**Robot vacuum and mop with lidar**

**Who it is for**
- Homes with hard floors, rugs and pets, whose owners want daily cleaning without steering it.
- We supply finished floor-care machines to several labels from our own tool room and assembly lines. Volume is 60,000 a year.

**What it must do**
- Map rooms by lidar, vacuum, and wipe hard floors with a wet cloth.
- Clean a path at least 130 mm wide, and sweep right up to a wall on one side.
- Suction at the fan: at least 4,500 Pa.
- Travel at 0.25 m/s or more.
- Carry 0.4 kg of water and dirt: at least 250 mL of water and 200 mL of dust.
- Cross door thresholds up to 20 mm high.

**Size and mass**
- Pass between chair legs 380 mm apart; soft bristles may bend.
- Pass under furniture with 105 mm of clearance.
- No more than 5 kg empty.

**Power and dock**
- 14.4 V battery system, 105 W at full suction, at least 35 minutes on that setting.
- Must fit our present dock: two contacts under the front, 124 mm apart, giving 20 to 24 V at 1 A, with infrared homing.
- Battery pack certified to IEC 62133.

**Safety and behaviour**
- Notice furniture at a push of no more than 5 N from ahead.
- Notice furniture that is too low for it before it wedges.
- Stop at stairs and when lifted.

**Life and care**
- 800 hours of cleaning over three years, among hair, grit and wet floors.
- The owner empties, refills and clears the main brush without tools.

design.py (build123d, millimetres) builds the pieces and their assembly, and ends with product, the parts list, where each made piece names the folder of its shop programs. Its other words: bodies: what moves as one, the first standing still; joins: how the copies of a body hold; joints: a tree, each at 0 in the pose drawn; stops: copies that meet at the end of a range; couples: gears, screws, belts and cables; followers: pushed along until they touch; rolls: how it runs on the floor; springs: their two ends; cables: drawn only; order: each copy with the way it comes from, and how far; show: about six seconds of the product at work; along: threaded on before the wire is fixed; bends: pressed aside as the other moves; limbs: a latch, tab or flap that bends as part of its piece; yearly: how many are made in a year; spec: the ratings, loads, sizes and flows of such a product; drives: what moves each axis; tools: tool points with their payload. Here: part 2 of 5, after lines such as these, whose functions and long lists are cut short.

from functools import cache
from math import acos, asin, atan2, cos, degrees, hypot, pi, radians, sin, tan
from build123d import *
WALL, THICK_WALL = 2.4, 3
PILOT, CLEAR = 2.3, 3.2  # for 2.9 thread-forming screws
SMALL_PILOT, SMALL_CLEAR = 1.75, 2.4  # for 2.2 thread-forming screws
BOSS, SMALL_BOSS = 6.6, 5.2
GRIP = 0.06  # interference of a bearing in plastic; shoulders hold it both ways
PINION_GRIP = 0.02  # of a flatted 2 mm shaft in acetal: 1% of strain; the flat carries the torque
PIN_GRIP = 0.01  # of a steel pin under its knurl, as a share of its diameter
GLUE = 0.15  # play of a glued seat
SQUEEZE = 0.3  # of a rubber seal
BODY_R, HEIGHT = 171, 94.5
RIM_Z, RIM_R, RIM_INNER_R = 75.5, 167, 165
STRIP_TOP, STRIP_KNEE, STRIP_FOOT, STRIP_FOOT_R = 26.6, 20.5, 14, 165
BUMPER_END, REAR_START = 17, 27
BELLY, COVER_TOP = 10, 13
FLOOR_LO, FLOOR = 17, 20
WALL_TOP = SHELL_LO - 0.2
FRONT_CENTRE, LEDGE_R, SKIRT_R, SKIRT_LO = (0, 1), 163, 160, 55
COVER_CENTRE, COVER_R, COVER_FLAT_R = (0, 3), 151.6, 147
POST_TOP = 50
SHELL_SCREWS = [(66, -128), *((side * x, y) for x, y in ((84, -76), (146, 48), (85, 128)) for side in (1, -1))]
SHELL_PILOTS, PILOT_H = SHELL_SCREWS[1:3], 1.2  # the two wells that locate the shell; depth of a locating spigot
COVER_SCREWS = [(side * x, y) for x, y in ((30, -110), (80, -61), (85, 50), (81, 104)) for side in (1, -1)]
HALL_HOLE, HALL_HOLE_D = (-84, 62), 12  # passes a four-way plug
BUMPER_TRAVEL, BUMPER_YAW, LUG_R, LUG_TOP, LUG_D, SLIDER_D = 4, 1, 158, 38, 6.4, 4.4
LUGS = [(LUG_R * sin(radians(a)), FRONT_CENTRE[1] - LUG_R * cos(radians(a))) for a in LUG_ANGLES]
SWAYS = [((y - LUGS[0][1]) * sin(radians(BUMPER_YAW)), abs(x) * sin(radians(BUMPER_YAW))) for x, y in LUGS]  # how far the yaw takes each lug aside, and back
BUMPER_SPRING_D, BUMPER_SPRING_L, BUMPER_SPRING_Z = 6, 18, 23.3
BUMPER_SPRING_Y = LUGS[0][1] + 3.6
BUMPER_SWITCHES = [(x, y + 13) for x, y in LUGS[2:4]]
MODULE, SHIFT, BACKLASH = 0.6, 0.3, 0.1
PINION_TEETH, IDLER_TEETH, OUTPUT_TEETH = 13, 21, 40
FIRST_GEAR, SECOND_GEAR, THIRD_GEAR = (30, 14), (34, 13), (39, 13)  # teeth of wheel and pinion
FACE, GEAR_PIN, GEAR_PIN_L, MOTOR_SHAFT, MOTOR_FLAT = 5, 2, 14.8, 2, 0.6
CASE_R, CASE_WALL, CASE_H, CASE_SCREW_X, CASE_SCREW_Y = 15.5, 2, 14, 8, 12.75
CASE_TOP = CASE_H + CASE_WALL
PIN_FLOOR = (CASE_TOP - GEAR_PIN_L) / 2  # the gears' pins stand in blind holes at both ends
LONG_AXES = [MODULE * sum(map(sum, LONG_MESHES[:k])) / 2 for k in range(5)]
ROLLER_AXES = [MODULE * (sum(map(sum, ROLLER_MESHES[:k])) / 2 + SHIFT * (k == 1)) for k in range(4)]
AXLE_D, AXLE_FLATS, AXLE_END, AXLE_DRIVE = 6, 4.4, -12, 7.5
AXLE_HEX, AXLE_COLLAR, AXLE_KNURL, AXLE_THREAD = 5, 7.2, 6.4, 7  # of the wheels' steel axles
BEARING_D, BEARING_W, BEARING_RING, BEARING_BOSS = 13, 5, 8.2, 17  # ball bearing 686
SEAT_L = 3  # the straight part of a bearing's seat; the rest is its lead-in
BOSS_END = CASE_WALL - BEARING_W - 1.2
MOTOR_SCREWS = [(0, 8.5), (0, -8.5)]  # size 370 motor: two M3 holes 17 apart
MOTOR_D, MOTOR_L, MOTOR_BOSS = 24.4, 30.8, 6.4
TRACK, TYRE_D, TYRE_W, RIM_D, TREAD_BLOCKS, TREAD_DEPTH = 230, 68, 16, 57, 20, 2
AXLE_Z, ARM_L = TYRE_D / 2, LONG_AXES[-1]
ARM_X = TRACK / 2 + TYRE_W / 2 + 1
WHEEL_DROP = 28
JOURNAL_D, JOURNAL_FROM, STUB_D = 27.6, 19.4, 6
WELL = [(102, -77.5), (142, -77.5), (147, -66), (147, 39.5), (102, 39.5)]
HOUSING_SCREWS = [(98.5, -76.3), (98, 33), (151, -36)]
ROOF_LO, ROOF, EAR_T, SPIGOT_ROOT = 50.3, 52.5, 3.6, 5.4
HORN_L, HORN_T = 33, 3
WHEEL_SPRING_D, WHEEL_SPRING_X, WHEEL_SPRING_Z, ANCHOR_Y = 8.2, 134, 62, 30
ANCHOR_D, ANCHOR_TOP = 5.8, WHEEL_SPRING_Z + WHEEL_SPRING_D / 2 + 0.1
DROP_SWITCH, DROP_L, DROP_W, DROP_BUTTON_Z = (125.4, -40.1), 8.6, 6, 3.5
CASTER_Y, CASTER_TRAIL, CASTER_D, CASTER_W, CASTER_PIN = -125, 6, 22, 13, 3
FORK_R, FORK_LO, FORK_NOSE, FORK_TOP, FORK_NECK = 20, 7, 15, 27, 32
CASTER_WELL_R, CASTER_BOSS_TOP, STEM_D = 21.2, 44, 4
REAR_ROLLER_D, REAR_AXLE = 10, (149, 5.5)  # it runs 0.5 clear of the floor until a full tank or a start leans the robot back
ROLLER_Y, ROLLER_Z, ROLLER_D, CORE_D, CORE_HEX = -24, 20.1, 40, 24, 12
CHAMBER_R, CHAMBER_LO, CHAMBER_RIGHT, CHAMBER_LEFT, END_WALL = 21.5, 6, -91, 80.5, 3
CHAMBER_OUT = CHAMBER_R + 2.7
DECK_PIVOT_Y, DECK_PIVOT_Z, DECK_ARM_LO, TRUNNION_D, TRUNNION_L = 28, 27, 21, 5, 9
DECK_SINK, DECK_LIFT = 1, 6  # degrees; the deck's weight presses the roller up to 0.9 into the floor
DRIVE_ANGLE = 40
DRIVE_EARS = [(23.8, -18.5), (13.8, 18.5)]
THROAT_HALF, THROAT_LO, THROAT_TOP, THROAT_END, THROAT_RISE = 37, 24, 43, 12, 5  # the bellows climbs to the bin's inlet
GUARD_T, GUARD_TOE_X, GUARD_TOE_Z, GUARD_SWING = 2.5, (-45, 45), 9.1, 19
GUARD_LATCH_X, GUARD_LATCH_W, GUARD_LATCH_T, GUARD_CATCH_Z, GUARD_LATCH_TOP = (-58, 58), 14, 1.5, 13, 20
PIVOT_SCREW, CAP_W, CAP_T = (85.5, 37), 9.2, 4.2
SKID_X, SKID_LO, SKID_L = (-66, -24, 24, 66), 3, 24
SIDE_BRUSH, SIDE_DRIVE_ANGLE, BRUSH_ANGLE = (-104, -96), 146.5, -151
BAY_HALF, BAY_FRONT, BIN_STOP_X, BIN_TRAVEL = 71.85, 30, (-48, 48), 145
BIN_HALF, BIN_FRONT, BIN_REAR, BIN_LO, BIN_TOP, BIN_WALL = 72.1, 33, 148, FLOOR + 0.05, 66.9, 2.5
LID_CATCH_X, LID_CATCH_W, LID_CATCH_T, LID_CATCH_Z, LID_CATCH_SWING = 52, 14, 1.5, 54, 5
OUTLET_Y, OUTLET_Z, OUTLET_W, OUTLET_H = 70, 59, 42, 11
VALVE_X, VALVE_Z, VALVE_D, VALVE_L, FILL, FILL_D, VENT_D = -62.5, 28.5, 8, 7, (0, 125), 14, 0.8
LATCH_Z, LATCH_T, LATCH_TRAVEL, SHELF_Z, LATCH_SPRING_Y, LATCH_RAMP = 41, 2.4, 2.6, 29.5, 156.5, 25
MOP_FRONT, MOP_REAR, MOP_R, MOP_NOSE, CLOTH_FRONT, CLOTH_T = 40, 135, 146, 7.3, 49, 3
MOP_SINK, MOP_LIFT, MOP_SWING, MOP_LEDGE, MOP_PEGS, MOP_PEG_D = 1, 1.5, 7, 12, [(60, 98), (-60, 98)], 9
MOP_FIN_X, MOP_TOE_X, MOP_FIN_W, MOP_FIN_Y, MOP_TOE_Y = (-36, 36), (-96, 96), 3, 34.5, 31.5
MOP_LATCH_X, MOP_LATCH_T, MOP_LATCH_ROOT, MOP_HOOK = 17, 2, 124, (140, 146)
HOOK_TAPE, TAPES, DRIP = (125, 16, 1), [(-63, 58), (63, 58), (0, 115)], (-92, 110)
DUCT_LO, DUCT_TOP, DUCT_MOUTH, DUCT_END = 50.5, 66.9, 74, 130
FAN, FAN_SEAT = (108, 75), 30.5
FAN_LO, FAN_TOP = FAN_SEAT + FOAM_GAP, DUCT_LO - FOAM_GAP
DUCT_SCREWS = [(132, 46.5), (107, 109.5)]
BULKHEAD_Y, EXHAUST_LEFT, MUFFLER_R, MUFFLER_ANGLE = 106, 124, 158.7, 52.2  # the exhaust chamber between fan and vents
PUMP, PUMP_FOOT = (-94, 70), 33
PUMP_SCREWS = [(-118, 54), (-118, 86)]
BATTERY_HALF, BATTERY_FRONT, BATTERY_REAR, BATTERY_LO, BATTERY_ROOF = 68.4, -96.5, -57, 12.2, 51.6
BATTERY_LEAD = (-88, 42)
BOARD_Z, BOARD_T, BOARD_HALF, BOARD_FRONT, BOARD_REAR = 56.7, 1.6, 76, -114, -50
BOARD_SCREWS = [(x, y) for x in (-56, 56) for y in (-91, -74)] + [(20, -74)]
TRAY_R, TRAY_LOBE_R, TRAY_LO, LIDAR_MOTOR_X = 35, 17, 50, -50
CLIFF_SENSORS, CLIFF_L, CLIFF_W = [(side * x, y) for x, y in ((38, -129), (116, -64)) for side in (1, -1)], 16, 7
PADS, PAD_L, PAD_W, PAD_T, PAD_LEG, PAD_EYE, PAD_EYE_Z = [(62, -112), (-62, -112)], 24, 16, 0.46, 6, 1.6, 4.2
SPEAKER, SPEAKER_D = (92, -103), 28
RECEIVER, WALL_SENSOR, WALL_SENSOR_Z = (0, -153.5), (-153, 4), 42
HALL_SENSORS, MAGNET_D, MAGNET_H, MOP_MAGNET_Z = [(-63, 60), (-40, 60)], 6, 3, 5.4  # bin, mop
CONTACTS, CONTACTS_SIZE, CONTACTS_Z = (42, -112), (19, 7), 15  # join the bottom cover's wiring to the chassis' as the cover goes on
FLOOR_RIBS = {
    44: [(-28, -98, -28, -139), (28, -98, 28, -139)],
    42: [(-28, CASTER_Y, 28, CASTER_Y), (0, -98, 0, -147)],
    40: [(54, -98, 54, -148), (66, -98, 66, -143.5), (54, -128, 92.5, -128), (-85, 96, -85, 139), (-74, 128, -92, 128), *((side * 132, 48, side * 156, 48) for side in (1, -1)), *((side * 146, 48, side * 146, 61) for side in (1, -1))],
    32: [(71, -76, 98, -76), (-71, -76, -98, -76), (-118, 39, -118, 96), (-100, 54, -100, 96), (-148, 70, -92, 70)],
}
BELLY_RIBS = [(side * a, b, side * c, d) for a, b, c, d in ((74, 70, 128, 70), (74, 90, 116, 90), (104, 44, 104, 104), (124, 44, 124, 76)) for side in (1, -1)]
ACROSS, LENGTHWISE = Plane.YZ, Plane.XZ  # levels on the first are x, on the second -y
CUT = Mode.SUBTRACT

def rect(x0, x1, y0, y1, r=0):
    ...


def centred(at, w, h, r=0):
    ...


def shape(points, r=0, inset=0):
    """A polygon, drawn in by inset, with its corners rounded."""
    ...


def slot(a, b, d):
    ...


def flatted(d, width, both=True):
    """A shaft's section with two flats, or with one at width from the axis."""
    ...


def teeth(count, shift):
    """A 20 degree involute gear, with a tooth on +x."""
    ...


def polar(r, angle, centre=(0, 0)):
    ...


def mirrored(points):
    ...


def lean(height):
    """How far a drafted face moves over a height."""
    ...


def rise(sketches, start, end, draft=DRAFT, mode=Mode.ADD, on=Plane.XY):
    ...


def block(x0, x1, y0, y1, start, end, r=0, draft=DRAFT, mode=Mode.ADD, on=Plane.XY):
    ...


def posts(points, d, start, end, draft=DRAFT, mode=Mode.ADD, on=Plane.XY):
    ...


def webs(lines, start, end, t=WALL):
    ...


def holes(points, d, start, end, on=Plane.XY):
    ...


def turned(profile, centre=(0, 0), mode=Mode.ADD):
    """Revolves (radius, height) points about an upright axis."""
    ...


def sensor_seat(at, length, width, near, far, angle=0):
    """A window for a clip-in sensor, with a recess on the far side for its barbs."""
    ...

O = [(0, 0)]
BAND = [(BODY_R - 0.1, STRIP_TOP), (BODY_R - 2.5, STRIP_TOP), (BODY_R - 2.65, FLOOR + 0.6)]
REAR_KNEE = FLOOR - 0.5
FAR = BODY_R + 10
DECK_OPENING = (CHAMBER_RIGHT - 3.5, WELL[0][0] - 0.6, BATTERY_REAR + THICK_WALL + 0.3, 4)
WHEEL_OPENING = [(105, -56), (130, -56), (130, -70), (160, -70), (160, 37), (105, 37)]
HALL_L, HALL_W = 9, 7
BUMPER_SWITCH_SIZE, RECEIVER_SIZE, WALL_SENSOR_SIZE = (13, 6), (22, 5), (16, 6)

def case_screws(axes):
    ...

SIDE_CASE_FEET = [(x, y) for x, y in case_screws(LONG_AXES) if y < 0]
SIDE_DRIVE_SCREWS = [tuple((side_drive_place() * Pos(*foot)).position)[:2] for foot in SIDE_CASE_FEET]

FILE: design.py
def make_chassis():
    with BuildPart() as band:
        turned([(STRIP_FOOT_R - 1.5, STRIP_FOOT), (STRIP_FOOT_R, STRIP_FOOT), (BODY_R, REAR_KNEE), *BAND, (BODY_R - 3.1, FLOOR), (0, FLOOR), (0, FLOOR_LO), (STRIP_FOOT_R - 1.6, FLOOR_LO)])
        block(-FAR, FAR, -FAR, REAR_START, FLOOR_LO, FLOOR, draft=0, mode=CUT)
        block(-FAR, FAR, -FAR, REAR_START + lean(STRIP_TOP - FLOOR), STRIP_TOP, FLOOR, mode=CUT)
        block(-FAR, FAR, -FAR, REAR_START, STRIP_FOOT, FLOOR_LO, draft=0, mode=CUT)
        block(-BIN_HALF, BIN_HALF, BIN_REAR - 10, FAR, STRIP_TOP, FLOOR, mode=CUT)
    with BuildPart() as bay:
        block(-BAY_HALF - 3.6, BAY_HALF + 3.6, BAY_FRONT - 3, BIN_REAR - 3, FLOOR, WALL_TOP)
        block(-BAY_HALF - lean(WALL_TOP - FLOOR), BAY_HALF + lean(WALL_TOP - FLOOR), BAY_FRONT - lean(WALL_TOP - FLOOR), FAR, WALL_TOP, FLOOR, mode=CUT)
        rise([rect(x - 1, x + 1, BAY_FRONT - 1, BIN_FRONT) for x in BIN_STOP_X], FLOOR, THROAT_TOP)  # stops for the bin
        block(-THROAT_HALF - 2.2, THROAT_HALF + 2.2, BAY_FRONT - 6, BAY_FRONT + 3, WALL_TOP, THROAT_LO + THROAT_RISE - 1.4, mode=CUT)
        rise(centred((LID_CATCH_X, BAY_FRONT), LID_CATCH_W + 2, 12), WALL_TOP, LID_CATCH_Z - 6, mode=CUT)
        block(VALVE_X - 3 - lean(WALL_TOP - VALVE_Z), VALVE_X + 3 + lean(WALL_TOP - VALVE_Z), BAY_FRONT - 6, BAY_FRONT + 3, WALL_TOP, VALVE_Z - 3, mode=CUT)
        block(BAY_HALF - 3, BAY_HALF + 6, OUTLET_Y - 27, OUTLET_Y + 27, WALL_TOP, DUCT_LO - 0.8, mode=CUT)
    with BuildPart() as fence:
        r, top = SKIRT_R + 0.8, SKIRT_LO - 0.2
        turned([(r, FLOOR), (r - 0.4, top), (r - 2.5, top), (r - 2.9, FLOOR)], FRONT_CENTRE)
        rise([rect(side * 41, side * 117, -FAR, 0) for side in (1, -1)], FLOOR, top, mode=Mode.INTERSECT)
    with BuildPart() as quarters:
        r = RIM_INNER_R + 0.6
        turned([(r, FLOOR), (r - 0.55, WALL_TOP), (r - 2.9, WALL_TOP), (r - 3.45, FLOOR)])
        rise([rect(-FAR, -BAY_HALF - 1.5, REAR_START + 3, FAR), rect(EXHAUST_LEFT, FAR, REAR_START + 3, FAR)], FLOOR, WALL_TOP, mode=Mode.INTERSECT)
    with BuildPart() as chassis:
        turned([(0, FLOOR_LO), (LEDGE_R - 1, FLOOR_LO), (LEDGE_R, FLOOR_LO + 1.2), (LEDGE_R, FLOOR), (0, FLOOR)], FRONT_CENTRE)
        add([band.part, bay.part, fence.part, quarters.part])
        # ribs under the bin bay, with a lane for the Hall sensors' leads
        ribs = [rect(x - 1, x + 1, *span) for x in (-72, -48, -24, 0, 24, 48, 72) for span in ((12, 51), (68, 129))]
        rise(ribs + [rect(-74, 74, y - 1, y + 1) for y in (14, 32, 49, 70, 90, 110, 127)], FLOOR_LO, COVER_TOP + 0.2)
        block(-131, -BAY_HALF - 2, 94.7, 97.3, FLOOR, PUMP_FOOT + 4)  # dam between the drip nozzle and the wiring
        # bulkhead that shuts the exhaust off from the body, with a notch for the fan's outlet
        block(BAY_HALF + 2, EXHAUST_LEFT + 0.8, BULKHEAD_Y, BULKHEAD_Y + 2.7, FLOOR, DUCT_LO)
        block(BAY_HALF + 3.5, FAN[0] - 7.4, BULKHEAD_Y - 1, BULKHEAD_Y + 4, DUCT_LO, FAN_LO - 0.4, mode=CUT)
        for top, lines in FLOOR_RIBS.items():
            webs(lines, FLOOR, top)
        webs(BELLY_RIBS, FLOOR_LO, COVER_TOP + 0.2, 2)
        # wheel wells with the lower halves of the pivot bearings
        for side, points, screws in ((1, WELL, HOUSING_SCREWS), (-1, mirrored(WELL), mirrored(HOUSING_SCREWS))):
            rise(shape(points, 3), FLOOR, AXLE_Z)
            posts(screws, 8.4, FLOOR, AXLE_Z)
            rise(housing_ears(side, 5.6), FLOOR, AXLE_Z)
            rise(shape(points, 1, WALL - 0.1), AXLE_Z, FLOOR_LO, mode=CUT)
            posts(screws[::2], SPIGOT_ROOT, AXLE_Z, AXLE_Z + PILOT_H - 0.1, 15)
            holes(screws, PILOT, AXLE_Z + PILOT_H, FLOOR_LO)
            pivot_bearings(side)
        # battery bay and board bosses
        roof = BATTERY_ROOF + THICK_WALL
        block(-BATTERY_HALF - THICK_WALL, BATTERY_HALF + THICK_WALL, BATTERY_FRONT - THICK_WALL, BATTERY_REAR + THICK_WALL, FLOOR, roof, 5)
        block(-BATTERY_HALF, BATTERY_HALF, BATTERY_FRONT, BATTERY_REAR, FLOOR_LO, BATTERY_ROOF, 1, mode=CUT)
        posts(BOARD_SCREWS, BOSS, roof, BOARD_Z)
        holes(BOARD_SCREWS, SMALL_PILOT, BOARD_Z, BATTERY_ROOF)
        block(BATTERY_HALF - 4, BATTERY_HALF + 8, BATTERY_LEAD[0] - 3.5, BATTERY_LEAD[0] + 3.5, FLOOR_LO, roof, mode=CUT)  # the lead follows the pack down this slot
        # brush deck opening, rests and pivot saddles
        rise([rect(*DECK_OPENING, 2), *latch_openings(10.5)], FLOOR_LO, FLOOR, 0, CUT)
        for side in (1, -1):
            block(side * (CHAMBER_LEFT - END_WALL), side * CHAMBER_LEFT, 7, 13, FLOOR, DECK_ARM_LO - (DECK_PIVOT_Y - 7) * sin(radians(DECK_SINK)), draft=0)
            rise([rect(side * x, side * (x + WALL), DECK_PIVOT_Y - 5, DECK_PIVOT_Y + 5) for x in (CHAMBER_LEFT + 0.3, CHAMBER_LEFT + 6.5)], FLOOR, DECK_PIVOT_Z)
            holes([(DECK_PIVOT_Y, DECK_PIVOT_Z)], TRUNNION_D + 0.25, side * CHAMBER_LEFT, side * (CHAMBER_LEFT + 10), ACROSS)
        screw_bosses([PIVOT_SCREW, *mirrored([PIVOT_SCREW])], DECK_PIVOT_Z)
        # caster well
        dome = FORK_TOP + 2
        turned([(CASTER_WELL_R + WALL, FLOOR), (CASTER_WELL_R + WALL - 0.2, dome + WALL), (7, dome + WALL), (6.9, FORK_NECK + WALL + 0.1), (4.3, FORK_NECK + WALL + 0.1), (4.2, CASTER_BOSS_TOP), (0, CASTER_BOSS_TOP), (0, FLOOR)], (0, CASTER_Y))
        turned([(CASTER_WELL_R, FLOOR_LO), (CASTER_WELL_R - 0.2, dome), (4.8, dome), (4.75, FORK_NECK), (0, FORK_NECK), (0, FLOOR_LO)], (0, CASTER_Y), CUT)
        posts([(0, CASTER_Y)], STEM_D + 0.35, FORK_NECK, CASTER_BOSS_TOP, mode=CUT)
        posts([(0, CASTER_Y)], STEM_D + 1, FORK_NECK, FORK_NECK + 1, 20, CUT)  # two cones close the stem's ring, going in and coming out
        posts([(0, CASTER_Y)], STEM_D + 0.5, CASTER_BOSS_TOP, CASTER_BOSS_TOP - 0.3, 45, CUT)
        # the bumper's front sliders run straight, the next two have room to yaw, and the last two pass in open notches; spring cradles
        r = SLIDER_D / 2
        rise([slot((x, y + 0.15), (x, y + BUMPER_TRAVEL - 0.15), SLIDER_D + 0.3) for x, y in LUGS[:2]], FLOOR_LO, FLOOR, 0, CUT)
        aside, back = SWAYS[2]
        rise([rect(x - r - aside, x + r + aside, y - r, y + r + BUMPER_TRAVEL + back - SWAYS[0][1], r - 0.1) for x, y in LUGS[2:4]], FLOOR_LO, FLOOR, 0, CUT)
        (x, y), (aside, back) = LUGS[4], SWAYS[4]
        rise([rect(side * (x - r - aside - 0.4), side * FAR, y - r - 1, y + r + BUMPER_TRAVEL + back, r) for side in (1, -1)], FLOOR_LO, FLOOR, 0, CUT)
        seat = BUMPER_SPRING_Y + BUMPER_SPRING_L
        rise([rect(x - 5.2, x + 5.2, BUMPER_SPRING_Y + 4.6, seat + 2.2) for x, _ in LUGS[:2]], FLOOR, FLOOR + 9)
        rise([rect(x - 3.4, x + 3.4, BUMPER_SPRING_Y, seat + lean(6)) for x, _ in LUGS[:2]], FLOOR + 9, FLOOR, mode=CUT)
        # hollow posts for the top shell and the duct; bosses for the cover and the pump
        towers(SHELL_SCREWS, POST_TOP)
        towers(DUCT_SCREWS, DUCT_LO)
        screw_bosses(PUMP_SCREWS, PUMP_FOOT)
        screw_bosses(COVER_SCREWS, FLOOR + 6)
        # fan seat with a notch for its lead, speaker seat
        turned([(24, FLOOR), (24 + WALL, FLOOR), (23.85 + WALL, FAN_SEAT), (24.15, FAN_SEAT)], FAN)
        block(FAN[0] - 14, FAN[0] - 4, FAN[1] - 30, FAN[1] - 15, FAN_SEAT, FLOOR, mode=CUT)
        posts([SPEAKER], SPEAKER_D + 5, FLOOR, FLOOR + 12)
        posts([SPEAKER], SPEAKER_D + GLUE + 2 * lean(12), FLOOR + 12, FLOOR, mode=CUT)
        holes([SPEAKER], SPEAKER_D - 4, FLOOR_LO, FLOOR)
        # seats of sensors, contacts, side drive and drip nozzle; the Hall sensors' wire hole
        for at in BUMPER_SWITCHES:
            sensor_seat(at, *BUMPER_SWITCH_SIZE, FLOOR, FLOOR_LO)
        sensor_seat(RECEIVER, *RECEIVER_SIZE, FLOOR, FLOOR_LO)
        sensor_seat(WALL_SENSOR, *WALL_SENSOR_SIZE, FLOOR, FLOOR_LO, 90)
        sensor_seat(CONTACTS, *CONTACTS_SIZE, FLOOR, FLOOR_LO, 90)
        rise([centred(at, HALL_L + GLUE, HALL_W + GLUE) for at in HALL_SENSORS], FLOOR_LO, FLOOR, 0, CUT)
        holes([SIDE_BRUSH], 11.3, FLOOR_LO, FLOOR)
        holes(SIDE_DRIVE_SCREWS, SMALL_CLEAR, FLOOR_LO, FLOOR)
        holes([DRIP], 5 + GLUE, FLOOR_LO, FLOOR)
        holes([HALL_HOLE], HALL_HOLE_D, FLOOR_LO, FLOOR)
    return chassis.part


def latch_openings(rear):
    """Room for the roller guard's latches behind the brush deck's opening."""
    return [rect(x - GUARD_LATCH_W / 2 - 3.5, x + GUARD_LATCH_W / 2 + 3.5, 0, rear, 2) for x in GUARD_LATCH_X]


def housing_ears(side, width):
    return [slot((side * x, y), (side * (x + u), y + v), width) for (x, y), (u, v) in zip(HOUSING_SCREWS, ((5, 2), (5, 0), (-5, 0)))]


def pivot_bearings(side):
    holes([(-ARM_L, AXLE_Z)], JOURNAL_D + 0.25, side * (WELL[0][0] - 4), side * (WELL[0][0] + 4), ACROSS)
    holes([(-ARM_L, AXLE_Z)], STUB_D + 0.25, side * (WELL[2][0] - 4), side * (WELL[2][0] + 1), ACROSS)


def screw_bosses(points, top):
    posts(points, BOSS, FLOOR, top)
    holes(points, PILOT, FLOOR_LO, top)


def towers(points, top):
    step = top - 9
    posts(points, 9.4, FLOOR, step)
    posts(points, BOSS, step, top)
    posts(points, 5.2, FLOOR_LO, step - 2, mode=CUT)
    holes(points, PILOT, step - 2, top)


def make_bottom_cover():
    seat = FLOOR_LO - WALL
    with BuildPart() as cover:
        turned([(0, BELLY), (COVER_FLAT_R, BELLY), (COVER_R, FLOOR_LO - 2), (COVER_R, FLOOR_LO), (COVER_R - 2.2, FLOOR_LO), (COVER_R - 2.3, FLOOR_LO - 1.2), (COVER_FLAT_R - 0.8, COVER_TOP), (0, COVER_TOP)], COVER_CENTRE)
        # skids that lead a threshold under the roller's guard, and the battery's tray
        edge = DECK_OPENING[2] - 0.7
        with BuildPart():
            rise([rect(x - 1.1, x + 1.1, edge - SKID_L, edge) for x in SKID_X], BELLY, SKID_LO)
            rise(shape([(edge - SKID_L, BELLY), (edge - 3, SKID_LO), (edge - SKID_L, SKID_LO)]), -FAR, FAR, 0, CUT, ACROSS)
        block(-BATTERY_HALF, BATTERY_HALF, BATTERY_FRONT, BATTERY_REAR, COVER_TOP, BATTERY_LO, 1, 0, CUT)
        # ramped cheeks for the rear roller
        y, z = REAR_AXLE
        with BuildPart():
            rise([rect(side * CHEEK, side * AXLE_HALF, y - 13, y + 4.6) for side in (1, -1)], COVER_TOP, z - 3.3)
            rise(shape([(y - 13, COVER_TOP), (y - 13, BELLY), (y - 2, z - 3.3), (y + 2, z - 3.3), (y + 4.6, z), (y + 4.6, COVER_TOP)]), -FAR, FAR, 0, Mode.INTERSECT, ACROSS)
        block(-CHEEK, CHEEK, y - 4, y + 4, BELLY, z + REAR_ROLLER_D / 2 + 0.6, draft=0, mode=CUT)
        holes([REAR_AXLE], CASTER_PIN * (1 - PIN_GRIP), -AXLE_HALF, AXLE_HALF, ACROSS)
        posts([(0, CASTER_Y)], 2 * CASTER_WELL_R + 3.2, COVER_TOP, FLOOR_LO - 0.2)  # keeps the leads off the caster
        posts(COVER_SCREWS, 10, COVER_TOP, FLOOR_LO)
        posts(COVER_SCREWS, 6.2, BELLY, seat, mode=CUT)
        holes(COVER_SCREWS, CLEAR, seat, FLOOR_LO)
        openings = [shape([(side * x, y) for x, y in WHEEL_OPENING], 2) for side in (1, -1)] + [rect(DECK_OPENING[0], DECK_OPENING[1], DECK_OPENING[2] - 0.5, DECK_OPENING[3], 2)]
        rise(openings + latch_openings(18), BELLY, FLOOR_LO, mode=CUT)
        posts([(0, CASTER_Y)], 2 * CASTER_WELL_R, BELLY, FLOOR_LO, mode=CUT)
        posts([SIDE_BRUSH], 13, BELLY, FLOOR_LO, mode=CUT)
        for at in CLIFF_SENSORS:
            sensor_seat(at, CLIFF_L, CLIFF_W, COVER_TOP, BELLY)
        rise(centred(CONTACTS, CONTACTS_SIZE[1] + GLUE, CONTACTS_SIZE[0] + GLUE), COVER_TOP, COVER_TOP - 0.6, 0, CUT)
        # the mop's guide holes, ledges and windows
        holes(MOP_PEGS, MOP_PEG_D + 0.3, BELLY, COVER_TOP)
        hook_x, (hook_front, hook_rear) = MOP_LATCH_X + MOP_LATCH_T / 2, MOP_HOOK
        ledges = [rect(x - MOP_FIN_W, x + MOP_FIN_W, MOP_TOE_Y - 1, MOP_FIN_Y) for x in MOP_TOE_X] + [rect(side * hook_x, side * (hook_x + 2), hook_front - 1, hook_rear + 1) for side in (1, -1)]
        rise(ledges, COVER_TOP, MOP_LEDGE, 0, CUT)
        windows = [rect(x - MOP_FIN_W, x + MOP_FIN_W, MOP_FIN_Y - 0.4, MOP_FRONT + 8) for x in (*MOP_FIN_X, *MOP_TOE_X)]
        windows += [rect(side * (hook_x - 4), side * (hook_x + 0.2), hook_front - 1, hook_rear + 1) for side in (1, -1)]
        windows += [rect(x + side * (PAD_L / 2 + GLUE), x + side * (PAD_L / 2 - 2.2), y - PAD_W / 2 - GLUE, y + PAD_W / 2 + GLUE) for x, y in PADS for side in (1, -1)]
        rise(windows, BELLY, COVER_TOP, 0, CUT)
        holes([DRIP], 6, BELLY, COVER_TOP)
        grille = Pos(*SPEAKER) * Rot(0, 0, 40)
        rise([grille * slot((-8, y), (8, y), 3) for y in (-4, 0.8, 5.6, 10.4)], BELLY, COVER_TOP, 0, CUT)
    return cover.part


def make_charging_pad():
    with BuildPart() as pad:
        with BuildSketch(LENGTHWISE):
            with BuildLine():
                FilletPolyline((-PAD_L / 2, PAD_LEG), (-PAD_L / 2, 0), (PAD_L / 2, 0), (PAD_L / 2, PAD_LEG), radius=2 * PAD_T)
                FilletPolyline((PAD_T - PAD_L / 2, PAD_LEG), (PAD_T - PAD_L / 2, PAD_T), (PAD_L / 2 - PAD_T, PAD_T), (PAD_L / 2 - PAD_T, PAD_LEG), radius=PAD_T)
                Line((-PAD_L / 2, PAD_LEG), (PAD_T - PAD_L / 2, PAD_LEG))
                Line((PAD_L / 2, PAD_LEG), (PAD_L / 2 - PAD_T, PAD_LEG))
            make_face()
        extrude(amount=PAD_W / 2, both=True)
        holes([(0, PAD_EYE_Z)], PAD_EYE, -PAD_L, PAD_L, ACROSS)  # solder eyes
    return pad.part


def mop_outline(inset, front=MOP_FRONT):
    with BuildSketch() as sketch:
        with Locations(COVER_CENTRE):
            Circle(MOP_R - inset)
        add(rect(-FAR, FAR, front + inset, MOP_REAR - inset), mode=Mode.INTERSECT)
        fillet(sketch.vertices(), 10 - inset)
    return sketch.sketch


MOP_TOP, MOP_HOOK_Z, MOP_HOOK_TOP = BELLY - MOP_LIFT, MOP_LEDGE + MOP_SINK, FLOOR_LO - MOP_LIFT - 0.2
MOP_SEAT = FLOOR_LO - (LATCH_Z - SHELF_Z)  # its springs are the same as the bin latch's
DRIP_HOLES = [(x, 71) for x in (-105, -35, 35, 105)]  # near the cloth's front edge, and equally far from the nozzle
TROUGHS = [(DRIP, (0, DRIP[1])), ((0, DRIP[1]), (0, 83)), ((-70, 83), (70, 83)), *(((x, 83), (x, 71)) for x in (-70, 70)), DRIP_HOLES[:2], DRIP_HOLES[2:]]
MOP_RAMP = [(CLOTH_FRONT - 2, CLOTH_T / 2), (MOP_FRONT, MOP_NOSE), (MOP_FIN_Y, MOP_LEDGE - 0.1)]


def make_mop_plate():
    """It floats on two pegs, which take the drag. Toes hold its front, and two latches that the owner pinches hold its rear."""
    top, (hook_front, hook_rear) = CLOTH_T + THICK_WALL, MOP_HOOK
    with BuildPart() as plate:
        rise(mop_outline(0), MOP_NOSE, MOP_TOP, 0)
        rise(mop_outline(0), MOP_NOSE, CLOTH_T / 2)
        block(-FAR, FAR, CLOTH_FRONT - 0.2, FAR, 0, CLOTH_T, draft=0, mode=CUT)  # leaves a lip that shields the cloth's edge
        rise(shape([*MOP_RAMP[:2], (MOP_FRONT, CLOTH_T / 2)]), -FAR, FAR, 0, CUT, ACROSS)
        rise(mop_outline(WALL, MOP_FRONT + 2), MOP_TOP, top, 0, CUT)
        rise([centred(at, HOOK_TAPE[0] + 0.4, HOOK_TAPE[1] + 0.4, 2) for at in TAPES[2:]] + [centred((0, TAPES[0][1]), 2 * TAPES[1][0] + HOOK_TAPE[0] + 0.4, HOOK_TAPE[1] + 0.4, 2)], CLOTH_T, CLOTH_T + HOOK_TAPE[2], 0, CUT)
        rise([rect(x - 1, x + 1, MOP_FRONT + 3, 68) for x in (*MOP_TOE_X, 0)], top, MOP_TOP, 0)
        rise([slot(*ends, 9) for ends in TROUGHS], top, MOP_TOP, 0)
        rise([slot(*ends, 5.5) for ends in TROUGHS], MOP_TOP, top, 0, CUT)
        holes(DRIP_HOLES, 1.6, CLOTH_T, top)
        posts(HALL_SENSORS[1:], 9, top, MOP_MAGNET_Z + MAGNET_H, 0)
        holes(HALL_SENSORS[1:], MAGNET_D + GLUE, MOP_MAGNET_Z, MOP_MAGNET_Z + MAGNET_H)
        posts(MOP_PEGS, MOP_PEG_D + 0.1, top, COVER_TOP, 1)
        posts(MOP_PEGS, 6.6, COVER_TOP, MOP_SEAT + 1.5, mode=CUT)
        holes(MOP_PEGS, SPRINGS["latch"][1] + GLUE, MOP_SEAT, MOP_SEAT + 1.5)  # the spring's closed end coil is bonded in
        # fins carry the nose's ramp on up into the bottom cover, so that a threshold finds no edge; the outer two end in toes
        fin = [(MOP_FRONT + 3.5, MOP_NOSE), *MOP_RAMP[1:], (MOP_FIN_Y, MOP_HOOK_Z), (MOP_FRONT + 3.5, MOP_HOOK_Z)]
        toe = [*fin[:-1], (MOP_TOE_Y, MOP_HOOK_Z), (MOP_TOE_Y, MOP_HOOK_TOP), (MOP_FRONT - 2, MOP_HOOK_TOP), fin[-1]]
        with BuildPart():
            rise([rect(x - MOP_FIN_W / 2, x + MOP_FIN_W / 2, MOP_TOE_Y, MOP_FRONT + 3.5) for x in (*MOP_FIN_X, *MOP_TOE_X)], MOP_NOSE, MOP_HOOK_TOP)
            with BuildPart(mode=Mode.INTERSECT):
                for profile, places in ((fin, MOP_FIN_X), (toe, MOP_TOE_X)):
                    for x in places:
                        rise(shape(profile), x - MOP_FIN_W, x + MOP_FIN_W, 0, on=ACROSS)
        for side in (1, -1):
            inner, outer = side * (MOP_LATCH_X - MOP_LATCH_T / 2), side * (MOP_LATCH_X + MOP_LATCH_T / 2)
            block(inner - side * 4, outer + side * 4, MOP_LATCH_ROOT - 3, MOP_REAR - 1, top, MOP_TOP, draft=0)
            block(inner - side * 2, outer + side * 2, MOP_LATCH_ROOT, MOP_REAR + 1, CLOTH_T, MOP_TOP, 1, 0, CUT)
            block(inner, outer, MOP_LATCH_ROOT - 1, hook_rear, MOP_NOSE, CLOTH_T + 0.4)
            block(inner, outer, MOP_LATCH_ROOT - 1, hook_rear, MOP_NOSE, MOP_TOP, draft=0)
            block(inner, outer, hook_front, hook_rear, MOP_TOP, MOP_HOOK_TOP)
            hook = [(outer - side, MOP_HOOK_Z), (outer + side, MOP_HOOK_Z), (outer + side, MOP_HOOK_Z + 0.4), (outer - side * 0.1, MOP_HOOK_TOP), (outer - side, MOP_HOOK_TOP)]
            rise(shape(hook), -hook_front - 0.5, 0.5 - hook_rear, 0, on=LENGTHWISE)
    return plate.part


def make_mop_cloth():
    with BuildPart() as cloth:
        rise(mop_outline(1, CLOTH_FRONT - 1), 0, CLOTH_T, 0)
    return cloth.part


# Gears and gear cases (a case lies along x from its motor to its output, with the gears' axes along z)
LOW, HIGH = CASE_WALL + 0.5, CASE_H - 0.5 - FACE  # where the two layers of wheels begin
GEAR_LO, GEAR_TOP = CASE_WALL + 0.15, CASE_H - 0.15


def make_pinion():
    with BuildPart() as pinion:
        rise(teeth(PINION_TEETH, SHIFT), LOW - 0.2, LOW + FACE + 0.4, 0)
        rise(flatted(MOTOR_SHAFT - PINION_GRIP, MOTOR_FLAT, both=False), LOW - 0.2, LOW + FACE + 0.4, 0, CUT)
    return pinion.part


def make_compound_gear(wheel, pinion):
    rim = MODULE * wheel / 2 - 2.8
    with BuildPart() as gear:
        rise(teeth(wheel, -SHIFT), LOW, LOW + FACE, 0)
        turned([(2.6, LOW), (rim, LOW), (rim - 0.2, LOW + 3), (2.8, LOW + 3)], mode=CUT)
        rise(teeth(pinion, SHIFT), LOW + FACE, HIGH + FACE, 0)
        posts(O, 4.6, GEAR_LO, GEAR_TOP, 0)
        holes(O, GEAR_PIN + 0.1, GEAR_LO, GEAR_TOP)
    return gear.part


def make_first_gear():
    return make_compound_gear(*FIRST_GEAR)


def make_second_gear():
    return make_compound_gear(*SECOND_GEAR)


def make_third_gear():
    return make_compound_gear(*THIRD_GEAR)


def make_idler():
    with BuildPart() as gear:
        rise(teeth(IDLER_TEETH, 0), LOW, LOW + FACE, 0)
        turned([(2.5, LOW), (4.1, LOW), (3.9, LOW + 3), (2.6, LOW + 3)], mode=CUT)
        posts(O, 4.6, LOW, GEAR_LO, 0)
        posts(O, 5.2, LOW + FACE, GEAR_TOP)
        holes(O, GEAR_PIN + 0.1, GEAR_LO, GEAR_TOP)
    return gear.part


def make_output_gear():
    drive = AXLE_END + AXLE_DRIVE
    with BuildPart() as gear:
        rise(teeth(OUTPUT_TEETH, -SHIFT), HIGH, HIGH + FACE, 0)
        turned([(4, HIGH + FACE), (9, HIGH + FACE), (8.8, HIGH + 2), (4.2, HIGH + 2)], mode=CUT)
        posts(O, 7.4, HIGH + FACE, CASE_H - 0.05, 0)
        posts(O, 6.7, HIGH, CASE_WALL + 0.05)
        seat, lo, top = AXLE_D / 2 + GRIP / 4, CASE_WALL - SEAT_L, CASE_H + SEAT_L  # two 686 bearings
        turned([(0, drive), (seat - 0.1, drive), (seat, lo), (seat, top), (seat - 0.15, CASE_H + BEARING_W - 0.5), (0, CASE_H + BEARING_W - 0.5)])
        rise(flatted(AXLE_D - 0.2, AXLE_FLATS), drive, AXLE_END)
        holes(O, SMALL_PILOT, AXLE_END, AXLE_END + 9)
        posts(O, 2.8, CASE_H + BEARING_W - 0.5, AXLE_END + 10.5, mode=CUT)
    return gear.part


AXLE_TOP = CASE_H + BEARING_W - 0.5
AXLE_SEAT = AXLE_D / 2 + 0.003  # k5, for two 686 bearings


def make_wheel_gear():
    with BuildPart() as gear:
        rise(teeth(OUTPUT_TEETH, -SHIFT), HIGH, HIGH + FACE, 0)
        turned([(5.6, HIGH + FACE), (9, HIGH + FACE), (8.8, HIGH + 2), (5.8, HIGH + 2)], mode=CUT)
        posts(O, BEARING_RING - 0.1, HIGH + FACE, CASE_H - 0.05, 0)
        holes(O, AXLE_KNURL * (1 - PIN_GRIP), HIGH, CASE_H)
    return gear.part


def axle_profile(seat):
    """A wheel axle from its hexagon on: a bearing seat, the collar, the gear's knurl and the other seat."""
    drive, knurl = AXLE_END + AXLE_DRIVE, AXLE_KNURL / 2
    return [(0, drive), (seat - 0.12, drive), (seat, drive + 0.6), (seat, CASE_WALL + 0.05), (AXLE_COLLAR / 2, CASE_WALL + 0.05), (AXLE_COLLAR / 2, HIGH), (knurl, HIGH), (knurl, HIGH + FACE - 0.5), (seat, HIGH + FACE), (seat, AXLE_TOP - 0.8), (seat - 0.4, AXLE_TOP), (0, AXLE_TOP)]


def make_wheel_axle():
    with BuildPart() as axle:
        turned(axle_profile(AXLE_SEAT))
        rise(Rot(0, 0, 90) * shape(hexagon(AXLE_HEX)), AXLE_END + AXLE_DRIVE, AXLE_END, 0)
        holes(O, 3, AXLE_END, AXLE_END + AXLE_THREAD)  # M3
        holes(O, 2.5, AXLE_END, AXLE_END + AXLE_THREAD + 1.5)
    return axle.part


def drive_socket(floor, mouth):
    """Takes the two flats of an output gear."""
    rise(flatted(AXLE_D - 0.1, AXLE_FLATS + 0.1), mouth, floor, mode=CUT)


def case_outline(axes, inset=0):
    return slot((0, 0), (axes[-1], 0), 2 * (CASE_R - inset))


def case_body(axes):
    """The tub of a gear case, with its screw bosses and pin holes."""
    rise(case_outline(axes), 0, CASE_H)
    rise(case_outline(axes, CASE_WALL), CASE_H, CASE_WALL, mode=CUT)
    posts(case_screws(axes), SMALL_BOSS - 0.2, CASE_WALL, CASE_H)
    posts(case_screws(axes), SMALL_PILOT + lean(5), CASE_H, CASE_WALL + 2, mode=CUT)
    holes([(x, 0) for x in axes[1:-1]], GEAR_PIN + 0.04, PIN_FLOOR, CASE_WALL)


def cover_body(axes):
    """A gear case's cover. Its tapered lip finds the tub before the pins reach their holes, which have lead-ins."""
    with BuildPart():
        rise(case_outline(axes, CASE_WALL + 0.05), CASE_H, CASE_H - 3.5, 6)
        rise(case_outline(axes, CASE_WALL + 1.35), CASE_H - 3.5, CASE_H, mode=CUT)
        rise([rect(-CASE_R, CASE_SCREW_X - 4, -CASE_R, CASE_R), rect(CASE_SCREW_X + 4, axes[-1] - CASE_SCREW_X - 4, -CASE_R, CASE_R)], CASE_H, CASE_H - 3.5, mode=Mode.INTERSECT)
    rise(case_outline(axes, 0.1), CASE_H, CASE_TOP, 0)
    posts([(x, 0) for x in axes[1:-1]], GEAR_PIN + 1, CASE_H, CASE_H + 0.5, 45, CUT)
    holes(case_screws(axes), SMALL_CLEAR, CASE_H, CASE_TOP)
    holes([(x, 0) for x in axes[1:-1]], GEAR_PIN + 0.04, CASE_H, CASE_TOP - PIN_FLOOR + 0.1)


def pinion_stop():
    """A pip on the cover that keeps the pinion on the motor's shaft."""
    posts(O, 5.6, CASE_H, LOW + FACE + 0.8)
    posts(O, 2.8, LOW + FACE + 0.8, CASE_H, mode=CUT)


def motor_seat(start, end):
    holes(O, MOTOR_BOSS + 0.15, start, end)
    holes(MOTOR_SCREWS, CLEAR, start, end)


def bearing_bore(x, face, way):
    r, depth = (BEARING_D - GRIP) / 2, face + way * BEARING_W
    turned([(0, face), (r + 0.2, face), (r, depth - way * SEAT_L), (r, depth), (0, depth)], (x, 0), CUT)


def bearing_seat(x, face, way):
    """A boss for a 686 bearing that goes in from the gears' side and stops on a lip."""
    depth = face + way * BEARING_W
    posts([(x, 0)], BEARING_BOSS, face + way * CASE_WALL, depth + way * 1.2)
    bearing_bore(x, face, way)
    holes([(x, 0)], BEARING_D - 2, depth, depth + way * 1.2)


def make_arm(hand):
    """The wheel's gear case. Its motor sleeve is the inner pivot, and the spring pulls its horn."""
    with BuildPart() as arm:
        block(-HORN_T / 2, HORN_T / 2, hand * (CASE_R - 1), hand * HORN_L, 0, CASE_H)
        rise(shape([(-9, hand * 10), (0, hand * 10), (0, hand * HORN_L), (-3, hand * HORN_L)]), 0, 2.5, 0)
        case_body(LONG_AXES)
        block(-2, 2, hand * (WHEEL_SPRING_Z - AXLE_Z - 1), hand * (WHEEL_SPRING_Z - AXLE_Z + 1), CASE_H, WHEEL_SPRING_X - ARM_X, mode=CUT)  # notch for the spring's hook
        posts(O, 2 * CASE_R - 0.1, 0, -JOURNAL_FROM, 1)
        posts(O, JOURNAL_D, -JOURNAL_FROM, -JOURNAL_FROM - 3, 0)
        posts(O, MOTOR_D + 0.7, -JOURNAL_FROM - 3, 0, mode=CUT)
        motor_seat(0, CASE_WALL)
        bearing_seat(ARM_L, CASE_WALL, -1)
    return arm.part


def make_left_arm():
    return make_arm(1)


def make_right_arm():
    return make_arm(-1)


PIVOT_BOSS_END = WELL[2][0] - WALL - ARM_X - 0.1


def make_arm_cover():
    with BuildPart() as cover:
        cover_body(LONG_AXES)
        bearing_seat(ARM_L, CASE_H, 1)
        pinion_stop()
        posts(O, 8, CASE_TOP, PIVOT_BOSS_END)
        posts(O, STUB_D, PIVOT_BOSS_END, PIVOT_BOSS_END + 2.8, 0)  # the arm's outer pivot
        posts(O, 2.8, PIVOT_BOSS_END + 2.8, CASE_TOP, mode=CUT)
    return cover.part


def make_side_gear_case():
    with BuildPart() as case:
        case_body(LONG_AXES)
        posts(SIDE_CASE_FEET, SMALL_PILOT + lean(5), 0, CASE_H / 2, mode=CUT)
        posts([(ARM_L, 0)], 11, 0, BOSS_END)
        posts([(ARM_L, 0)], AXLE_D + 0.25, CASE_WALL, BOSS_END, mode=CUT)
    return case.part


def make_side_gear_cover():
    with BuildPart() as cover:
        cover_body(LONG_AXES)
        motor_seat(CASE_H, CASE_TOP)
        posts([(ARM_L, 0)], 10, CASE_TOP, CASE_H + BEARING_W + 1.5)
        posts([(ARM_L, 0)], AXLE_D + 0.25, CASE_H, CASE_H + BEARING_W, mode=CUT)
    return cover.part


def make_roller_gear_case():
    with BuildPart() as case:
        rise([slot((x, y / 2), (x, y), 6.4) for x, y in DRIVE_EARS], 0, CASE_WALL, 0)
        case_body(ROLLER_AXES)
        holes(DRIVE_EARS, SMALL_CLEAR, 0, CASE_WALL)
        motor_seat(0, CASE_WALL)
        bearing_seat(ROLLER_AXES[-1], CASE_WALL, -1)
    return case.part


def make_roller_gear_cover():
    with BuildPart() as cover:
        cover_body(ROLLER_AXES)
        pinion_stop()
        bearing_seat(ROLLER_AXES[-1], CASE_H, 1)
    return cover.part


# Wheels and caster
TYRE_LO, TYRE_TOP = -1 - TYRE_W, -1
TYRE_MIDDLE = (TYRE_LO + TYRE_TOP) / 2
RIM_PROFILE = [(RIM_D / 2, TYRE_LO), (RIM_D / 2 + 0.15, TYRE_MIDDLE - 1.5), (RIM_D / 2 + 1, TYRE_MIDDLE - 1.5), (RIM_D / 2 + 1, TYRE_MIDDLE + 1.5), (RIM_D / 2 + 0.15, TYRE_MIDDLE + 1.5), (RIM_D / 2, TYRE_TOP)]

def make_wheel_hub():
    web, inner = AXLE_END - 2.4, RIM_D / 2 - WALL
    with BuildPart() as hub:
        turned([*RIM_PROFILE, (inner, TYRE_TOP), (inner - 0.2, AXLE_END), (11.6, AXLE_END), (11.4, TYRE_TOP), (9.6, TYRE_TOP), (9.4, AXLE_END), (5.4, AXLE_END), (5.3, AXLE_END + AXLE_DRIVE), (3.4, AXLE_END + AXLE_DRIVE), (2.4, AXLE_END + AXLE_DRIVE - 1), (0, AXLE_END + AXLE_DRIVE - 1), (0, web), (inner - 0.1, web), (inner, TYRE_LO)])
        rise([Rot(0, 0, a) * rect(10.5, inner + 1, -0.9, 0.9) for a in range(0, 360, 60)], AXLE_END, TYRE_TOP - 3)
        rise(Rot(0, 0, 90) * shape(hexagon(AXLE_HEX + 0.2)), AXLE_END + AXLE_DRIVE, AXLE_END, mode=CUT)
        holes(O, CLEAR, web, AXLE_END)
    return hub.part


def make_tyre():
    r, pitch = TYRE_D / 2, 360 / TREAD_BLOCKS
    with BuildPart() as tyre:
        turned([*RIM_PROFILE, (r - 1, TYRE_TOP), (r - 0.1, TYRE_TOP - 1), (r, TYRE_MIDDLE), (r - 0.1, TYRE_LO + 1), (r - 1, TYRE_LO)])
        for edge, phase in ((TYRE_TOP, 0.25), (TYRE_LO, -0.25)):
            grooves = [Rot(0, 0, pitch * (k + phase)) * rect(r - TREAD_DEPTH, r + 2, -2, 2) for k in range(TREAD_BLOCKS)]
            rise(grooves, edge, TYRE_MIDDLE + 2 * phase, 1, CUT)
    return tyre.part


def make_wheel_housing(side):
    flip = lambda points: [(side * x, y) for x, y in points]
    inner_x, crown_x = WELL[0][0], ARM_X + 2.6
    with BuildPart() as housing:
        rise(shape(flip(WELL), 3), AXLE_Z, ROOF)
        rise(housing_ears(side, 8.4), AXLE_Z, AXLE_Z + EAR_T)
        block(side * (inner_x + 0.4), side * crown_x, -34, 34, ROOF, WALL_TOP, 4)
        rise(shape(flip(WELL), 1, WALL - 0.1), AXLE_Z, ROOF_LO, mode=CUT)
        block(side * (inner_x + 2.7), side * (crown_x - 2.2), -31.8, 31.8, ROOF_LO, WALL_TOP, 2, mode=CUT)
        holes(flip(HOUSING_SCREWS), CLEAR, AXLE_Z, AXLE_Z + EAR_T)
        posts(flip(HOUSING_SCREWS[::2]), SPIGOT_ROOT + 0.1, AXLE_Z, AXLE_Z + PILOT_H, 15, CUT)  # for the chassis' two spigots
        pivot_bearings(side)
        # the horn's slot ends the drop; a pad ends the rise
        swing = radians(WHEEL_DROP)
        slot_end = -ARM_L + (ROOF_LO - AXLE_Z) * tan(swing) + HORN_T / 2 / cos(swing)
        rise(shape([(-ARM_L - 10, ROOF_LO), (slot_end, ROOF_LO), (slot_end + 2.2 * tan(swing) + 0.3, ROOF), (-ARM_L - 10, ROOF)]), side * (ARM_X - 0.5), side * (ARM_X + CASE_H + 0.6), 0, CUT, ACROSS)
        block(side * (ARM_X + 3), side * (ARM_X + 5), -8, 0, ROOF_LO, AXLE_Z + CASE_R - lean(3), draft=0)
        sensor_seat(*flip([DROP_SWITCH]), DROP_L, DROP_W, ROOF, ROOF_LO)
        # the spring's post, and ribs that carry its pull into the walls
        anchor = flip([(WHEEL_SPRING_X, ANCHOR_Y)])
        posts(anchor, ANCHOR_D + 2 * lean(WHEEL_SPRING_Z - ROOF), ROOF, ANCHOR_TOP)
        block(side * (WHEEL_SPRING_X - 1.2), side * (WHEEL_SPRING_X + 1.2), -10, WELL[3][1] - 0.6, ROOF, WHEEL_SPRING_Z - 5)
        block(side * (crown_x - 1), side * (WELL[3][0] - 0.6), ANCHOR_Y - 1, ANCHOR_Y + 1, ROOF, WHEEL_SPRING_Z - 5)
        holes(anchor, PILOT, ROOF + 2, ANCHOR_TOP)
    return housing.part


def make_left_wheel_housing():
    return make_wheel_housing(1)


def make_right_wheel_housing():
    return make_wheel_housing(-1)


CHEEK = CASTER_W / 2 + 0.3
CASTER_AXLE = [(CASTER_TRAIL, CASTER_D / 2)]
AXLE_HALF, AXLE_HEAD_D, KNURL_L = CHEEK + 3, 4.4, 2.6
AXLE_PROFILE = [(0, -AXLE_HALF), (CASTER_PIN / 2 - 0.3, -AXLE_HALF), (CASTER_PIN / 2, 0.4 - AXLE_HALF), (CASTER_PIN / 2, AXLE_HALF), (AXLE_HEAD_D / 2, AXLE_HALF), (AXLE_HEAD_D / 2, AXLE_HALF + 0.8), (AXLE_HEAD_D / 2 - 0.3, AXLE_HALF + 1.1), (0, AXLE_HALF + 1.1)]


def make_caster_axle():
    """Knurled under its head, where it bites into the fork's cheek."""
    with BuildPart() as axle:
        turned(AXLE_PROFILE)
    return axle.part


FORK_PROFILE = [(FORK_R - 0.1, FORK_LO), (FORK_R, CASTER_D / 2), (FORK_R - 0.3, FORK_TOP - 1.5)]


def make_caster_fork():
    roof = FORK_TOP - 2.2
    with BuildPart() as fork:
        turned([(0, FORK_LO), *FORK_PROFILE, (FORK_R - 1.8, FORK_TOP), (4.3, FORK_TOP), (4.2, FORK_NECK), (0, FORK_NECK)])
        with BuildPart(mode=CUT):
            posts(O, 2 * FORK_R - 3.6, FORK_LO, roof, 1.2)
            rise([rect(side * CHEEK, side * (CHEEK + 2.9), -FORK_R, FORK_R) for side in (1, -1)], roof, FORK_LO, mode=CUT)
        holes(CASTER_AXLE, CASTER_PIN * (1 - PIN_GRIP), -CHEEK - 3, CHEEK + 3, ACROSS)
        for side in (1, -1):
            holes(CASTER_AXLE, AXLE_HEAD_D + 0.4, side * (CHEEK + 3), side * FORK_R, ACROSS)
        rise(shape([(-FORK_R, FORK_NOSE), (-CASTER_TRAIL / 2, FORK_LO), (-FORK_R, FORK_LO)]), -FORK_R, FORK_R, 0, CUT, ACROSS)  # ramp for thresholds
        holes(O, STEM_D * (1 - PIN_GRIP), roof, FORK_NECK)
    return fork.part


def make_caster_roller():
    r, half = CASTER_D / 2, CASTER_W / 2
    with BuildPart() as roller:
        with BuildSketch(LENGTHWISE):
            with BuildLine():
                ThreePointArc((r - 1.6, -half), (r, 0), (r - 1.6, half))
                Polyline((r - 1.6, half), (r - 3.4, half), (r - 3.6, 1.2), (3.6, 1.2), (3.5, half), (CASTER_PIN / 2 + 0.1, half), (CASTER_PIN / 2 + 0.1, -half), (3.5, -half), (3.6, -1.2), (r - 3.6, -1.2), (r - 3.4, -half), (r - 1.6, -half))
            make_face()
        revolve(axis=Axis.Z)
    return roller.part


def make_rear_roller():
    r, half, bore = REAR_ROLLER_D / 2, CASTER_W / 2, CASTER_PIN / 2 + 0.1
    with BuildPart() as roller:
        with BuildSketch(LENGTHWISE):
            with BuildLine():
                ThreePointArc((r - 1.2, -half), (r, 0), (r - 1.2, half))
                Polyline((r - 1.2, half), (bore, half), (bore, -half), (r - 1.2, -half))
            make_face()
        revolve(axis=Axis.Z)
    return roller.part


STEM_HEAD, STEM_GROOVE, STEM_TOP = FORK_TOP - 2.2, CASTER_BOSS_TOP - 0.15, CASTER_BOSS_TOP + 2.7
STEM_PROFILE = [(0, STEM_HEAD - 1.5), (3.2, STEM_HEAD - 1.5), (3.5, STEM_HEAD - 1.2), (3.5, STEM_HEAD), (STEM_D / 2, STEM_HEAD), (STEM_D / 2, STEM_TOP - 0.4), (STEM_D / 2 - 0.4, STEM_TOP), (0, STEM_TOP)]
CLIP_GROOVE_D, CLIP_GROOVE_W, CLIP_WIRE = 3.2, 0.5, 0.4  # the stem's ring closes into its groove, so the caster pulls out by hand


def make_caster_stem():
    """Knurled over its head, in the fork's neck."""
    with BuildPart() as stem:
        turned(STEM_PROFILE)
        turned([(CLIP_GROOVE_D / 2, STEM_GROOVE), (STEM_D, STEM_GROOVE), (STEM_D, STEM_GROOVE + CLIP_GROOVE_W), (CLIP_GROOVE_D / 2, STEM_GROOVE + CLIP_GROOVE_W)], mode=CUT)
    return stem.part


# Brush deck and roller
ROLLER_AXIS = (ROLLER_Y, ROLLER_Z)
END_CAP_D = 17.4


def roller_drive_place():
    """The roller's gear case, on the brush deck's left wall."""
    return Pos(CHAMBER_LEFT, *ROLLER_AXIS) * ACROSS.location * Rot(0, 0, 180 + DRIVE_ANGLE) * Pos(-ROLLER_AXES[-1], 0, 0)


DRIVE_SCREWS = [tuple((roller_drive_place() * Pos(x, y)).position)[1:] for x, y in DRIVE_EARS]


def arch(r):
    """A round top about the roller, on legs that open downward."""
    a, b = polar(r, 1, ROLLER_AXIS), polar(r, 179, ROLLER_AXIS)
    spread = (a[1] - CHAMBER_LO) * tan(radians(1))
    with BuildSketch() as sketch:
        with BuildLine():
            ThreePointArc(a, polar(r, 90, ROLLER_AXIS), b)
            Polyline(b, (b[0] - spread, CHAMBER_LO), (a[0] + spread, CHAMBER_LO), a)
        make_face()
    return sketch.sketch


def throat_outline(more, up=0):
    return rect(-THROAT_HALF - more, THROAT_HALF + more, THROAT_LO + up - more, THROAT_TOP + up + more, 5 + more)


TOE_TIP, TOE_W, TOE_REACH = ROLLER_Y - CHAMBER_OUT - 0.4, 12, 1.2
LATCH_ROOT = ROLLER_Y + CHAMBER_OUT + 0.5
LATCH_BEND, CATCH_Y = LATCH_ROOT + GUARD_LATCH_T + 1, LATCH_ROOT + 5.9  # the middle of a latch's U, and the face of the bar that it hooks over


def make_brush_deck():
    arm_x = CHAMBER_LEFT - END_WALL
    (top_y, top_z), (low_y, low_z) = DRIVE_SCREWS
    with BuildPart() as deck:
        rise(arch(CHAMBER_OUT), CHAMBER_RIGHT, CHAMBER_LEFT, 0, on=ACROSS)
        rise(throat_outline(SQUEEZE + 0.2), -ROLLER_Y - 6, -THROAT_END, on=LENGTHWISE)
        # pivot arms, bosses for the gear case, pads for the guard's toes, pockets for its latches
        rise([rect(side * arm_x, side * x, ROLLER_Y + 18, DECK_PIVOT_Y + 5) for side, x in ((1, CHAMBER_LEFT + 1), (-1, CHAMBER_LEFT))], DECK_ARM_LO, DECK_PIVOT_Z + 5)
        block(arm_x - 2.6, CHAMBER_LEFT + 1, top_y - 2.7, top_y + 2.7, ROLLER_Z + CHAMBER_R, top_z + 2.7)
        block(arm_x - 2.6, arm_x + 1, low_y - 2.7, low_y + 2.7, DECK_ARM_LO, low_z + 2.7)
        rise([rect(x - TOE_W / 2 + 0.5, x + TOE_W / 2 - 0.5, ROLLER_Y - CHAMBER_R - 1, TOE_TIP - TOE_REACH) for x in GUARD_TOE_X], CHAMBER_LO, GUARD_TOE_Z - 0.1, 0)
        cheek = GUARD_LATCH_W / 2 + 0.25
        rise([rect(x + side * cheek, x + side * (cheek + 2), ROLLER_Y + CHAMBER_R + 1, CATCH_Y + 2.4) for x in GUARD_LATCH_X for side in (1, -1)], CHAMBER_LO, GUARD_CATCH_Z)
        rise([rect(x - cheek - 1, x + cheek + 1, CATCH_Y, CATCH_Y + 2.3) for x in GUARD_LATCH_X], GUARD_CATCH_Z - 3, GUARD_CATCH_Z, 0)
        split(bisect_by=ACROSS.offset(CHAMBER_LEFT), keep=Keep.BOTTOM)
        with BuildPart(mode=CUT):
            rise(arch(CHAMBER_R), CHAMBER_RIGHT, CHAMBER_LEFT, 0, on=ACROSS)
            block(CHAMBER_RIGHT + END_WALL - 0.4, CHAMBER_LEFT - END_WALL + 0.4, -FAR, FAR, CHAMBER_LO, TRAY_LO, mode=Mode.INTERSECT)
        rise(throat_outline(-2), -THROAT_END, -ROLLER_Y, mode=CUT, on=LENGTHWISE)
        rise(arch(END_CAP_D / 2 + 0.1), CHAMBER_RIGHT, CHAMBER_RIGHT + END_WALL + 1, 0, CUT, ACROSS)
        holes([ROLLER_AXIS], BEARING_BOSS + 0.2, CHAMBER_LEFT, arm_x - 1, ACROSS)
        holes(DRIVE_SCREWS, SMALL_PILOT, CHAMBER_LEFT, arm_x - 3, ACROSS)
        for side in (1, -1):
            posts([(DECK_PIVOT_Y, DECK_PIVOT_Z)], TRUNNION_D + 0.05, side * (CHAMBER_LEFT - 1), side * (CHAMBER_LEFT + TRUNNION_L), on=ACROSS)
    return deck.part


LATCH_FRONT, BARB_RISE = LATCH_ROOT + 0.2, 0.3


def latch_leg(z):
    """The rear face of a guard latch's free leg at a height."""
    return 2 * LATCH_BEND - LATCH_FRONT + (GUARD_LATCH_TOP - z) * tan(radians(5.5))


def guard_latch():
    """A U spring, seen from the side: up from the guard, over, and down to a thumb tab, with a barb on the way that a pull draws tighter."""
    t, lo, top, catch = GUARD_LATCH_T, CHAMBER_LO - GUARD_T, GUARD_LATCH_TOP, GUARD_CATCH_Z + 0.1
    front, rear, r, tip = LATCH_FRONT, latch_leg(top), LATCH_BEND - LATCH_FRONT, CATCH_Y + 0.8
    with BuildSketch() as sketch:
        with BuildLine():
            ThreePointArc((front, top), (LATCH_BEND, top + r), (rear, top))
            Polyline((rear, top), (latch_leg(catch + 3.2), catch + 3.2), (tip, catch + 0.7), (tip, catch + BARB_RISE), (latch_leg(catch), catch), (latch_leg(lo), lo), (latch_leg(lo) - t, lo), (rear - t, top))
            ThreePointArc((rear - t, top), (LATCH_BEND, top + r - t), (front + t, top))
            Polyline((front + t, top), (LATCH_ROOT + t, CHAMBER_LO), (LATCH_ROOT, CHAMBER_LO), (front, top))
        make_face()
    return sketch.sketch
